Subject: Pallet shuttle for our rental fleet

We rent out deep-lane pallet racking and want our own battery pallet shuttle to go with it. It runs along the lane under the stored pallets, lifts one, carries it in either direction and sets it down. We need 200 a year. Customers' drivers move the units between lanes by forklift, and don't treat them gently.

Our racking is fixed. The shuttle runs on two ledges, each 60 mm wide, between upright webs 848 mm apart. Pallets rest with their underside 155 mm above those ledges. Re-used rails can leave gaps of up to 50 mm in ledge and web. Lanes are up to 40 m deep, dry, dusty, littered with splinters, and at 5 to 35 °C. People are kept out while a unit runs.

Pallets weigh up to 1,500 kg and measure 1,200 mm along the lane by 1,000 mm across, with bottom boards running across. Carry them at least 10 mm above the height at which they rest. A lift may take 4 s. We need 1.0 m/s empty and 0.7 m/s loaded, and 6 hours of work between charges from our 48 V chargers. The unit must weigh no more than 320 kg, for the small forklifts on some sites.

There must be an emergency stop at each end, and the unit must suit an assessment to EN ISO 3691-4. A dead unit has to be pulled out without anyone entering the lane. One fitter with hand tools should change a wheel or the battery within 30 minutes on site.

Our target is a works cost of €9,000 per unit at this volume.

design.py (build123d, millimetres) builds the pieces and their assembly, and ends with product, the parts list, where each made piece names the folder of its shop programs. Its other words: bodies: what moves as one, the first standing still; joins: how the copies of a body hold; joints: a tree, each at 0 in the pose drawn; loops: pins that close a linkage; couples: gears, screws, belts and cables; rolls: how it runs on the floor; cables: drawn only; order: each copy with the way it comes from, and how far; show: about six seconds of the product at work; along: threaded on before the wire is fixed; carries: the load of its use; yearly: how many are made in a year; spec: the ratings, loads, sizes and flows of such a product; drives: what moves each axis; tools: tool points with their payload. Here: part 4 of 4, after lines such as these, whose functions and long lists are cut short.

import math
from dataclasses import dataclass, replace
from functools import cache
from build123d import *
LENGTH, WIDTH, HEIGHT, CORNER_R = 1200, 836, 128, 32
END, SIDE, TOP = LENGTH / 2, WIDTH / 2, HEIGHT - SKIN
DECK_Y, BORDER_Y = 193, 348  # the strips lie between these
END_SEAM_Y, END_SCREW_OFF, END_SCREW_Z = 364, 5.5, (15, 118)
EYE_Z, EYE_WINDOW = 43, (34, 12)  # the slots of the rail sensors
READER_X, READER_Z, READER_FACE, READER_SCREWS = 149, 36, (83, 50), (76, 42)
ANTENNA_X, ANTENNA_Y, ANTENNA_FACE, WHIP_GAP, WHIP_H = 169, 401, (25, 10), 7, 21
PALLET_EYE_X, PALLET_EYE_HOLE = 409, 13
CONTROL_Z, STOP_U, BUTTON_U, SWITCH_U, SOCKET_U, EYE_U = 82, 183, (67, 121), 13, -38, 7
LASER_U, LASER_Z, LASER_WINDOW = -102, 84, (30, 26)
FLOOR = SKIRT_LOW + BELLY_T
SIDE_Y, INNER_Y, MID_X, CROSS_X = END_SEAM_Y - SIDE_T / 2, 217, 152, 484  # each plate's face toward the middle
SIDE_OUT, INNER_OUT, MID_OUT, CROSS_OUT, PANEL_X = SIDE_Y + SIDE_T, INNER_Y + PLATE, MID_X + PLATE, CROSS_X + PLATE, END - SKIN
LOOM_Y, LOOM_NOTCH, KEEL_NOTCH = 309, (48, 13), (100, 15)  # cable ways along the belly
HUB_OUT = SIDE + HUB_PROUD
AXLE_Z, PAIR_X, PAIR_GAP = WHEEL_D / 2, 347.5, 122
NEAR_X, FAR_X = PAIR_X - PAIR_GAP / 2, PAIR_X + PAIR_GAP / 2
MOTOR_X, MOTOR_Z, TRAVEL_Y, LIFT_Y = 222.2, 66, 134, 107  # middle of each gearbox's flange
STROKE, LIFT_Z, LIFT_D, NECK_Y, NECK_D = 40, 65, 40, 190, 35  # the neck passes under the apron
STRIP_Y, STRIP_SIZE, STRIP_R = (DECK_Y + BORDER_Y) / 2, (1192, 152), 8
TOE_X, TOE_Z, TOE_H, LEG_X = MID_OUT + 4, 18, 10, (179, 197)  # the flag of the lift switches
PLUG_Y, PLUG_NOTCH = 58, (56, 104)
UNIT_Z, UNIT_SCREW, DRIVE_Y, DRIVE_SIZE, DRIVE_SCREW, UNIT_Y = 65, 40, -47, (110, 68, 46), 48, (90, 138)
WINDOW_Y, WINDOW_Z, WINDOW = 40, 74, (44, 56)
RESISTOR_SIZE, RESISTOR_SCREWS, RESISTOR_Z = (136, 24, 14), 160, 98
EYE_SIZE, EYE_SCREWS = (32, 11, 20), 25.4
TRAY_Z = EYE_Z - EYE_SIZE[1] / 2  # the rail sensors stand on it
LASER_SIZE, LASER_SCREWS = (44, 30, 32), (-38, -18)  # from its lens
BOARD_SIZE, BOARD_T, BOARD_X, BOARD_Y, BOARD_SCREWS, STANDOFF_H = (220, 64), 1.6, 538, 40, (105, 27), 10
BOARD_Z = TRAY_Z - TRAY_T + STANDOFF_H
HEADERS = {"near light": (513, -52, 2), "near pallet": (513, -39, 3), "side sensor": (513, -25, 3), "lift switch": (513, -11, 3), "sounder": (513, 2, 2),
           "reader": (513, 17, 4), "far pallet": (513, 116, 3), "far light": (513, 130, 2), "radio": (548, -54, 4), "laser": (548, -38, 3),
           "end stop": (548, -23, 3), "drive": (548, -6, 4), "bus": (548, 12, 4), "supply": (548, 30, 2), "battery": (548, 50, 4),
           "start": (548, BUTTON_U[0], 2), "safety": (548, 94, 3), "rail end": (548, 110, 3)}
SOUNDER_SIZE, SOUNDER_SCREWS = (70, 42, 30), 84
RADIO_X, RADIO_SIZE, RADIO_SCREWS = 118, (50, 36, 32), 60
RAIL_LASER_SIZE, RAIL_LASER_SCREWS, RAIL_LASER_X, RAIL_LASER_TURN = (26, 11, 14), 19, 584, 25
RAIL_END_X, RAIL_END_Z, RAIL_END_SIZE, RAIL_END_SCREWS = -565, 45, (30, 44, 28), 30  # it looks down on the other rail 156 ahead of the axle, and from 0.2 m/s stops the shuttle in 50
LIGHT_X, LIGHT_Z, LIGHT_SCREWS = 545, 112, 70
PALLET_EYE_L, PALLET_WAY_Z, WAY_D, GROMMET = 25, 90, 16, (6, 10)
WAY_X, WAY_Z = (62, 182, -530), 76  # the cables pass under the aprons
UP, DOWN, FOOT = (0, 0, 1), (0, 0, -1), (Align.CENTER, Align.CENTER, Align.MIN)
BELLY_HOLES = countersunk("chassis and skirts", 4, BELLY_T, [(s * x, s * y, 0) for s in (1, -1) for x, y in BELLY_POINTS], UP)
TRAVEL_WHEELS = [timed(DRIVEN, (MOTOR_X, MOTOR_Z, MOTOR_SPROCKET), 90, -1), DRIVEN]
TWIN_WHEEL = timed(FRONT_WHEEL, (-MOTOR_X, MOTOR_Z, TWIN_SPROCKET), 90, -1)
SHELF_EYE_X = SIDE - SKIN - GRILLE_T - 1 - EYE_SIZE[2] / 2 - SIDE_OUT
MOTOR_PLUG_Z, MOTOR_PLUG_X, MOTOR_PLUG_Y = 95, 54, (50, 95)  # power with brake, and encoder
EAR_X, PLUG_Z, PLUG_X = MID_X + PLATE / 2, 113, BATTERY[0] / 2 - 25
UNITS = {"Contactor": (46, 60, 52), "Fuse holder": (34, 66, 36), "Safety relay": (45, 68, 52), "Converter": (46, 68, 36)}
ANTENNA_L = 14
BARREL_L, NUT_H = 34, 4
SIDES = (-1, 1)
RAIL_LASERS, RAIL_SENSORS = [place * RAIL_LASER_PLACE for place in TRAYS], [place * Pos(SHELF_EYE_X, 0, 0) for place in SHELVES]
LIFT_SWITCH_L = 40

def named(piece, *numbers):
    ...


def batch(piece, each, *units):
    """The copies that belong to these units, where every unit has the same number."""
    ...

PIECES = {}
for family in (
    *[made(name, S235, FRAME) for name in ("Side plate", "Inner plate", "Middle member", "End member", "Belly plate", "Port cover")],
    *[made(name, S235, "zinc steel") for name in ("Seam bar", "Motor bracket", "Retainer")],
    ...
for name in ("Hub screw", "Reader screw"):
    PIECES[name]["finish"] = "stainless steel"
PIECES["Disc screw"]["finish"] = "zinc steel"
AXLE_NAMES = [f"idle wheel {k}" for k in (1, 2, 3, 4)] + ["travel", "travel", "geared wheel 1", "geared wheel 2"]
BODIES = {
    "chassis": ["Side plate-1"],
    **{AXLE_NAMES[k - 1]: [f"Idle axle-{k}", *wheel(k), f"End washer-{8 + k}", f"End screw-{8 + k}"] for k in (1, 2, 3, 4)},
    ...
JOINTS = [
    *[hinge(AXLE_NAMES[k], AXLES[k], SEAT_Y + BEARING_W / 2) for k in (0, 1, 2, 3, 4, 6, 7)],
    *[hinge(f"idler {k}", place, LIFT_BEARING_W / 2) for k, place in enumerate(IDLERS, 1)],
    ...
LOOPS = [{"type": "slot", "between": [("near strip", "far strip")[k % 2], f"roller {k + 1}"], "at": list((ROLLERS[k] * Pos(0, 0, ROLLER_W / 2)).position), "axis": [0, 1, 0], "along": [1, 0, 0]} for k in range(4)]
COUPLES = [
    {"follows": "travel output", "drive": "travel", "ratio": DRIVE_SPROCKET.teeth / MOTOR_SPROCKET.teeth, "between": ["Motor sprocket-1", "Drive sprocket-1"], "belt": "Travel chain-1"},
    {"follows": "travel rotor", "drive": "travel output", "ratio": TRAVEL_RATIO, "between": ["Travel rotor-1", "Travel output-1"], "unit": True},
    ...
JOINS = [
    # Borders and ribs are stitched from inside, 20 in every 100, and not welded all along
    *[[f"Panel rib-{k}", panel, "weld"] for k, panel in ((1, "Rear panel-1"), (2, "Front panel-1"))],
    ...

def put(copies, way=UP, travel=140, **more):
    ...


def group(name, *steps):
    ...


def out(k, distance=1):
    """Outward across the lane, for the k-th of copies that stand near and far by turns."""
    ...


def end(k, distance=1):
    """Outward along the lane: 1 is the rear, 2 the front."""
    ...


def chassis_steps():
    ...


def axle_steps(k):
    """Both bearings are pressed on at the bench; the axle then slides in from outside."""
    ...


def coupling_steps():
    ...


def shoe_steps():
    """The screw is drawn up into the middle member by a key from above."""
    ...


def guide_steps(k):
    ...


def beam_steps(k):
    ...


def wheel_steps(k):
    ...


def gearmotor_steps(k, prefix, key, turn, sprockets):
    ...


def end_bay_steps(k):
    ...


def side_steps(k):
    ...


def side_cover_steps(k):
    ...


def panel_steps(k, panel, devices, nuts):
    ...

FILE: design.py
ORDER = [
    *chassis_steps(), *[step for k in range(1, 9) for step in axle_steps(k)], *coupling_steps(), *shoe_steps(),
    put("Brake resistor-1"), put(batch("Resistor screw", 2, 1), out(2), 20),
    *gearmotor_steps(1, "Travel", "Drive key-2", TRAVEL_WHEELS[0][3], ["Motor sprocket-1"]), *gearmotor_steps(2, "Lift", "Output key-1", TWIN_WHEEL[3], named("Twin sprocket", 1, 2)),
    # Each chain is laid round its sprockets and closed with a connecting link, which is not drawn
    *[{"put": [name], "in_place": "wound"} for name in ("Travel chain-1", "Short lift chain-1", "Long lift chain-1")],
    *[step for k in (1, 2) for step in (put(f"Lift switch-{k}", end(k, -1), 25), put(f"Switch nut-{k}", end(k, -1), 25))],
    *[step for k in (1, 2, 3, 4) for step in guide_steps(k)], *beam_steps(1), *beam_steps(2),
    *[put([f"Roller stud-{k}", f"Roller-{k}"], out(k), 150) for k in (1, 2, 3, 4)],
    *[step for k in (1, 2) for step in (put(batch("Port cover", 2, k), out(k), 40), put(batch("Port screw", 4, k), out(k), 14))],
    *[step for k in range(1, 9) for step in wheel_steps(k)],
    *end_bay_steps(1), *end_bay_steps(2), *side_steps(1), *side_steps(2), *side_cover_steps(1), *side_cover_steps(2),
    group("belly", {"put": ["Belly plate-1"]}, put(named("Belly pad", 1, 2), DOWN, 10)), put("@belly", DOWN, 20), put(batch("Belly screw", len(BELLY_HOLES.at), 1), DOWN, 15),
    put("Battery-1"), put(batch("Battery screw", 4, 1), UP, 25),
    *panel_steps(1, "Rear panel-1", ["Stop button-1"], ["Small panel nut-1"]),
    *panel_steps(2, "Front panel-1", [["Stop button-2", "Main switch-1", *named("Push button", 1, 2)], ["Charging socket-1", "Socket latch-1"]], named("Small panel nut", 2, 3) + named("Large panel nut", 1, 2, 3)),
    put(["Deck-1"], UP, 10), put(named("Service cover", 1, 2), UP, 10), put(batch("Deck screw", 16, 1), UP, 14)]


def cable(d, points, finish="black rubber"):
    """A cable along straight runs, with each corner eased to a radius of 3.3 diameters."""
    points = [Vector(p) for p in points]
    ways = [(b - a).normalized() for a, b in zip(points, points[1:])]
    through = [(points[0], ways[0])]
    for corner, before, after in zip(points[1:], ways, ways[1:]):
        ease = 3.3 * d * math.tan(math.radians(before.get_angle(after)) / 2)
        through += [(corner - before * ease, before), (corner + after * ease, after)]
    through.append((points[-1], ways[-1]))
    return {"d": d, "finish": finish, "through": [["chassis", [round(v, 2) for v in p], [round(v, 4) for v in way]] for p, way in through]}


def turned(points):
    """The same run at the front end."""
    return [(-x, -y, z) for x, y, z in points]


def far(points):
    """The same run on the far side."""
    return [(x, -y, z) for x, y, z in points]


LOOM_Z, KEEL_Z, BACK_X, RISER_Y = FLOOR + 2.5, FLOOR + 4.8, END - BARREL_L, -187
ORANGE, GREY, YELLOW = "orange rubber", "grey rubber", "yellow rubber"


def header(name, z):
    """From height z down on to a header of the board."""
    x, y, _ = HEADERS[name]
    return [(x, y, z), (x, y, BOARD_Z + BOARD_T)]


def trough(k):
    """The k-th lane on the belly under the near strip, counted from the side plate."""
    return 6 * k - LOOM_Y - 15


def riser(k):
    """Out of that lane into the end bay, and up over the tray."""
    x = CROSS_OUT + 42 - 5 * k
    return [(x, trough(k), LOOM_Z), (x, RISER_Y, LOOM_Z), (x, RISER_Y, 72 + 5 * k)]


def inboard(k, x, z, name):
    """Through a hole of the side plate, down into a lane, and along it to a header."""
    return [(x, trough(k), z), (x + 55, trough(k), LOOM_Z), *riser(k), *header(name, riser(k)[-1][2])]


def terminal(unit, u, upper, lead):
    """Out of a terminal of a drive or of the switchgear, for lead mm."""
    size, y = (DRIVE_SIZE, DRIVE_Y) if unit == "Drive" else (UNITS[unit], UNIT_Y[list(UNITS).index(unit) % 2])
    x, z = CROSS_X - size[2], UNIT_Z + (size[1] / 2 - 12) * (1 if upper else -1)
    return [(x, y + u, z), (x - lead, y + u, z)]


def into(*where):
    return terminal(*where)[::-1]


def window(u, z, inside, outside):
    """Through the end member's window, from the drive bay to the end bay."""
    return [(inside, WINDOW_Y + u, z), (outside, WINDOW_Y + u, z)]


def keel(y):
    """Along the belly under both gearmotors and the battery, from the rear to the front."""
    return [(NEAR_X, y, KEEL_Z), (-NEAR_X, y, KEEL_Z)]


def device(u, lead):
    """Out of the back of a button, switch or socket."""
    return [(BACK_X, u, CONTROL_Z), (BACK_X - lead, u, CONTROL_Z)]


def motor_plug(k, lead):
    return [(MOTOR_X + MOTOR_PLUG_X + x, MOTOR_PLUG_Y[k], MOTOR_PLUG_Z) for x in (0, lead)]


PAST_APRON = -(SIDE_Y + BORDER_Y) / 2 + 0.5
PALLET_RUN = [(PALLET_EYE_X, -END_SEAM_Y, TOP - PALLET_EYE_L), (PALLET_EYE_X, -END_SEAM_Y, 93), (PALLET_EYE_X, PAST_APRON, 88), (PALLET_EYE_X, PAST_APRON, 70),
              (PALLET_EYE_X + 28, PAST_APRON, 70), (PALLET_EYE_X + 28, PAST_APRON, LOOM_Z), (PALLET_EYE_X + 55, trough(0), LOOM_Z), *riser(0)]
LIGHT_RUN = [(LIGHT_X, -SIDE_OUT - 6, LIGHT_Z - 8), (LIGHT_X, -SIDE_OUT - 6, WAY_Z), (LIGHT_X, -LOOM_Y - 24, WAY_Z), (LIGHT_X + 2, -LOOM_Y + 10, 62), (LIGHT_X + 2, RISER_Y + 15, 62)]
RAIL_END_RUN = [(-RAIL_END_X - RAIL_END_SIZE[0] / 2, SIDE_OUT + 14, RAIL_END_Z), (-WAY_X[2], SIDE_OUT + 14, RAIL_END_Z), (-WAY_X[2], LOOM_Y, RAIL_END_Z), (-WAY_X[2], 200, 68), (-WAY_X[2], 160, 68)]
RAIL_LASER_RUN = [tuple((RAIL_LASERS[0] * Pos(0, -RAIL_LASER_SIZE[0] / 2 - lead, EYE_Z - TRAY_Z)).position) for lead in (0, 12)] + [(575, -17, 54), (570, -22, 66)]
EYE_Y, RADIO_END = -SIDE_OUT - SHELF_EYE_X, RADIO_X + RADIO_SIZE[0] / 2
BUS_RUN = [*header("bus", 70)[::-1], *window(-14, 70, 415, 515)[::-1], (415, WINDOW_Y - 14, KEEL_Z), (360, WINDOW_Y - 14, KEEL_Z)]
AT_EACH_END = [
    (3, PALLET_RUN + header("near pallet", 72), GREY), (3, far(PALLET_RUN) + header("far pallet", 72), GREY),
    (3.5, LIGHT_RUN + header("near light", 62), GREY), (3.5, far(LIGHT_RUN) + header("far light", 62), GREY),
    (3.5, [(EYE_SIZE[0] / 2, EYE_Y, EYE_Z), (WAY_X[0], EYE_Y, EYE_Z), *inboard(1, WAY_X[0], EYE_Z, "side sensor")], GREY),
    (3.5, [(SOUNDER_SIZE[0] / 2, -SIDE_OUT - 20, WAY_Z), (WAY_X[0], -SIDE_OUT - 20, WAY_Z), *inboard(3, WAY_X[0], WAY_Z, "sounder")], GREY),
    (4.5, [(WAY_X[1], -SIDE_OUT, READER_Z), *inboard(4, WAY_X[1], READER_Z, "reader")], GREY),
    (4.5, [(RADIO_END, -SIDE_OUT - 20, WAY_Z), (WAY_X[1], -SIDE_OUT - 20, WAY_Z), *inboard(5, WAY_X[1], WAY_Z, "radio")], GREY),
    (2.8, [(RADIO_END, -ANTENNA_Y, 96), (ANTENNA_X, -ANTENNA_Y, 96), (ANTENNA_X, -ANTENNA_Y, HEIGHT - ANTENNA_L)], "black rubber"),
    (3.5, [(560, LASER_U + LASER_SIZE[2] / 2, 74), (560, LASER_U + 32, 74), *header("laser", 74)], GREY),
    (3, RAIL_LASER_RUN + header("end stop", 66), GREY),
    (3.5, RAIL_END_RUN + header("rail end", 68), GREY),
    (9, motor_plug(0, 44) + [(375, DRIVE_Y - 40, MOTOR_PLUG_Z), terminal("Drive", -40, True, 0)[0]], ORANGE),
    (6, motor_plug(1, 54) + [(392, DRIVE_Y - 10, MOTOR_PLUG_Z), terminal("Drive", -10, True, 0)[0]], "green rubber"),
    (4.5, terminal("Drive", 42, True, 18) + window(-16, 87, 420, 515) + header("drive", 87), GREY)]

def lift_switch_run(z):
    x = LIFT_SWITCH_L - TOE_X + 1.5
    return [(x, -STRIP_Y, z), (x + 25, -STRIP_Y, z), (x + 70, trough(2), 30), (x + 110, trough(2), LOOM_Z), *riser(2), *header("lift switch", 82)]


# Rails
#   48 V, battery, 100 A peak: 40 A slow fuse, contactor, then the travel drive (24 A, 72 A for 2 s; 6 mm2) and the lift drive (12 A, 18 A peak; 4 mm2),
#   which never work at once. What the motors give back goes to the battery; above 57 V the lift drive's chopper burns it, for both drives, in the brake resistor.
#   48 V, 10 A control fuse: the converter, which the main switch starts.
#   48 V, 15 A: from the charging socket to the battery's own charge switch and fuse.
#   24 V, converter, 5 A: the safety relay and through it the two brakes (0.5 A each); the front board, and from it through the bus cable the rear board (0.7 A each).
#   3.3 V, 0.1 A: made on each board for its controller and CAN transceiver.
# The stop circuit, in yellow cables
#   Both stop buttons go to the safety relay, two channels each. Its four outputs are the contactor's coil with its precharge, the two STO channels of both drives,
#   and the only supply of the brakes: a stop takes torque and power away and closes the brakes, whatever the motors generate and the software does.
#   The relay pulls in again only when the reset button is pressed and let go, and only if the contactor's mirror contact, which is in series with it, shows that it has opened.
# Loads and inputs
#   Each motor: its drive, by an orange cable that also holds the brake's pair; its encoder, by the green one.
#   Each board, by the grey cables: inputs from two pallet sensors, the rail sensor at the side (rail holes), the rail laser (the lane's end or end stop ahead), the rail end sensor,
#   a lift switch and an obstacle laser; outputs to two light bars and a sounder; CAN and 24 V to its drive, tag reader and radio; CAN to the other board.
#   Each radio: its antenna, by a coaxial lead. The front board also reads start and the relay; the rear one, the battery. Both are one part, so each has spare headers.
# Each cable holds all the cores of its load, and the minus passes fuse holder and contactor on a through terminal; plugs and ties are not drawn
RESISTOR_END = (-PAIR_X - RESISTOR_SIZE[0] / 2, 9 - INNER_Y, RESISTOR_Z - 9)
CABLES = [
    *[cable(d, run, finish) for d, points, finish in AT_EACH_END for run in (points, turned(points))],
    cable(3, lift_switch_run(TOE_Z), GREY), cable(3, turned(lift_switch_run(TOE_Z + STROKE)), GREY),
    cable(11, [(PLUG_X, PLUG_Y + 10, PLUG_Z), (300, PLUG_Y + 10, PLUG_Z), *into("Fuse holder", -5, True, 44)], "red rubber"),
    cable(11, terminal("Fuse holder", 10, False, 55) + into("Contactor", -15, False, 39), "red rubber"),
    cable(11, terminal("Contactor", 12, True, 45) + into("Drive", 25, False, 51), "red rubber"),
    cable(9, terminal("Contactor", -8, True, 33) + [(380, 20, KEEL_Z + 8)] + keel(-17) + turned(into("Drive", 25, False, 35)), "red rubber"),
    cable(6, terminal("Fuse holder", -10, False, 22) + [(385, 90, KEEL_Z)] + keel(-29) + turned([(385, 90, KEEL_Z), *into("Converter", -12, False, 22)]), "red rubber"),
    cable(5, [RESISTOR_END, (-455, *RESISTOR_END[1:]), (-455, RESISTOR_END[1], 24), (-420, -165, KEEL_Z + 10), *turned([(405, -20, KEEL_Z + 10), *into("Drive", -15, False, 33)])], "red rubber"),
    cable(5, terminal("Contactor", 10, False, 17) + [(385, 70, KEEL_Z)] + keel(29) + turned([(385, 20, KEEL_Z), *into("Safety relay", 4, False, 17)]), YELLOW),
    cable(5, device(STOP_U, 36) + window(10, 62, 412, 530)[::-1] + [(412, WINDOW_Y + 10, KEEL_Z)] + keel(17) + turned([(385, 40, KEEL_Z), *into("Safety relay", -14, False, 18)]), YELLOW),
    cable(5, turned(device(STOP_U, 36) + window(14, 87, 410, 530)[::-1] + into("Safety relay", -4, True, 22)), YELLOW),
    cable(3.5, turned(device(BUTTON_U[1], 24) + window(7, 84, 404, 520)[::-1] + into("Safety relay", 5, True, 28)), YELLOW),
    cable(5, turned(terminal("Safety relay", -14, True, 36) + into("Drive", 20, True, 42)), YELLOW),
    cable(5, terminal("Drive", 45, False, 22) + [(390, 6, KEEL_Z)] + keel(6) + turned([(385, 55, KEEL_Z), *into("Safety relay", -5, False, 24)]), YELLOW),
    cable(6, BUS_RUN + keel(-4) + turned(BUS_RUN[::-1]), "violet rubber"),
    cable(4.5, [(PLUG_X, PLUG_Y - 12, PLUG_Z), (380, PLUG_Y - 12, PLUG_Z), *window(4, 96, 440, 515), *header("battery", 96)], GREY),
    cable(8, turned(device(SOCKET_U, 32) + window(-6, 94, 440, 534)[::-1] + [(380, PLUG_Y, PLUG_Z), (PLUG_X, PLUG_Y, PLUG_Z)]), "red rubber"),
    cable(4, turned(device(SWITCH_U, 20) + window(2, 78, 392, 520)[::-1] + into("Converter", 12, True, 56)), GREY),
    cable(5, turned(terminal("Converter", 0, True, 46) + window(8, 70, 402, 515) + header("supply", 70)), GREY),
    cable(4, turned(terminal("Converter", -12, True, 32) + into("Safety relay", 14, True, 16)), GREY),
    cable(4, turned(terminal("Safety relay", 14, False, 26) + window(15, 66, 406, 515) + header("safety", 66)), GREY),
    cable(3.5, turned(device(BUTTON_U[0], 0)[:1] + header("start", CONTROL_Z)), GREY)]

PAYLOAD_KG = 1500
product = {
    "name": "Two-way pallet shuttle",
    "yearly": 200,
    "pieces": PIECES, "bodies": BODIES, "joins": JOINS, "joints": JOINTS, "loops": LOOPS, "couples": COUPLES, "cables": CABLES, "order": ORDER,
    "rolls": {"along": [1, 0, 0], "wheels": [[name, f"Tyre-{k}"] for k, name in enumerate(AXLE_NAMES, 1)], "driven_by": "travel"},
    # travel: 3.18 N m x 10 x 15/12 x 0.92; lift: 1.59 N m x 160 x 23/13 x 0.82; both at 3,000 rpm.
    # Loaded, travel asks 17 N m, and 62 N m for the 1.6 s in which it speeds up at 0.5 m/s2. The lift asks 304 N m at mid stroke and nothing at its ends,
    # where it speeds up; 331 with the load 30 off the strips' middles, and 371 on their edges. That is 3.3 kN in each duplex chain, which breaks at 31.
    "drives": [{"joint": "travel", "by": ["Travel motor-1", "Travel rotor-1"], "rated": 36, "peak": 108, "speed": 1440, "brake": True},
               {"joint": "lift", "by": ["Lift motor-1", "Lift rotor-1"], "rated": 368, "peak": 450, "speed": 63, "brake": True}],
    "tools": [{"on": f"Strip facing-{k}", "at": [0, side * STRIP_Y, HEIGHT], "payload_kg": PAYLOAD_KG / 2} for k, side in enumerate(SIDES, 1)],
    "carries": [{"on": named("Strip facing", 1, 2), "newtons": round(PAYLOAD_KG * 9.81)}],
    "show": [{"move": {"travel": 720}, "seconds": 1.5}, {"move": {"lift": 180}, "light": True, "seconds": 2.9},
             {"move": {"travel": 0}, "seconds": 1.5}, {"move": {"lift": 0}, "seconds": 2.9}],
    "spec": {"size": [None, 2 * HUB_OUT, None], "grams": 280000, "volts": 48, "run_hours": 6,
             "work": [{"drive": "lift", "by": "motor", "out": "near strip", "travel": STROKE, "newtons": round(PAYLOAD_KG * 9.81), "rated": 368000}]},
}
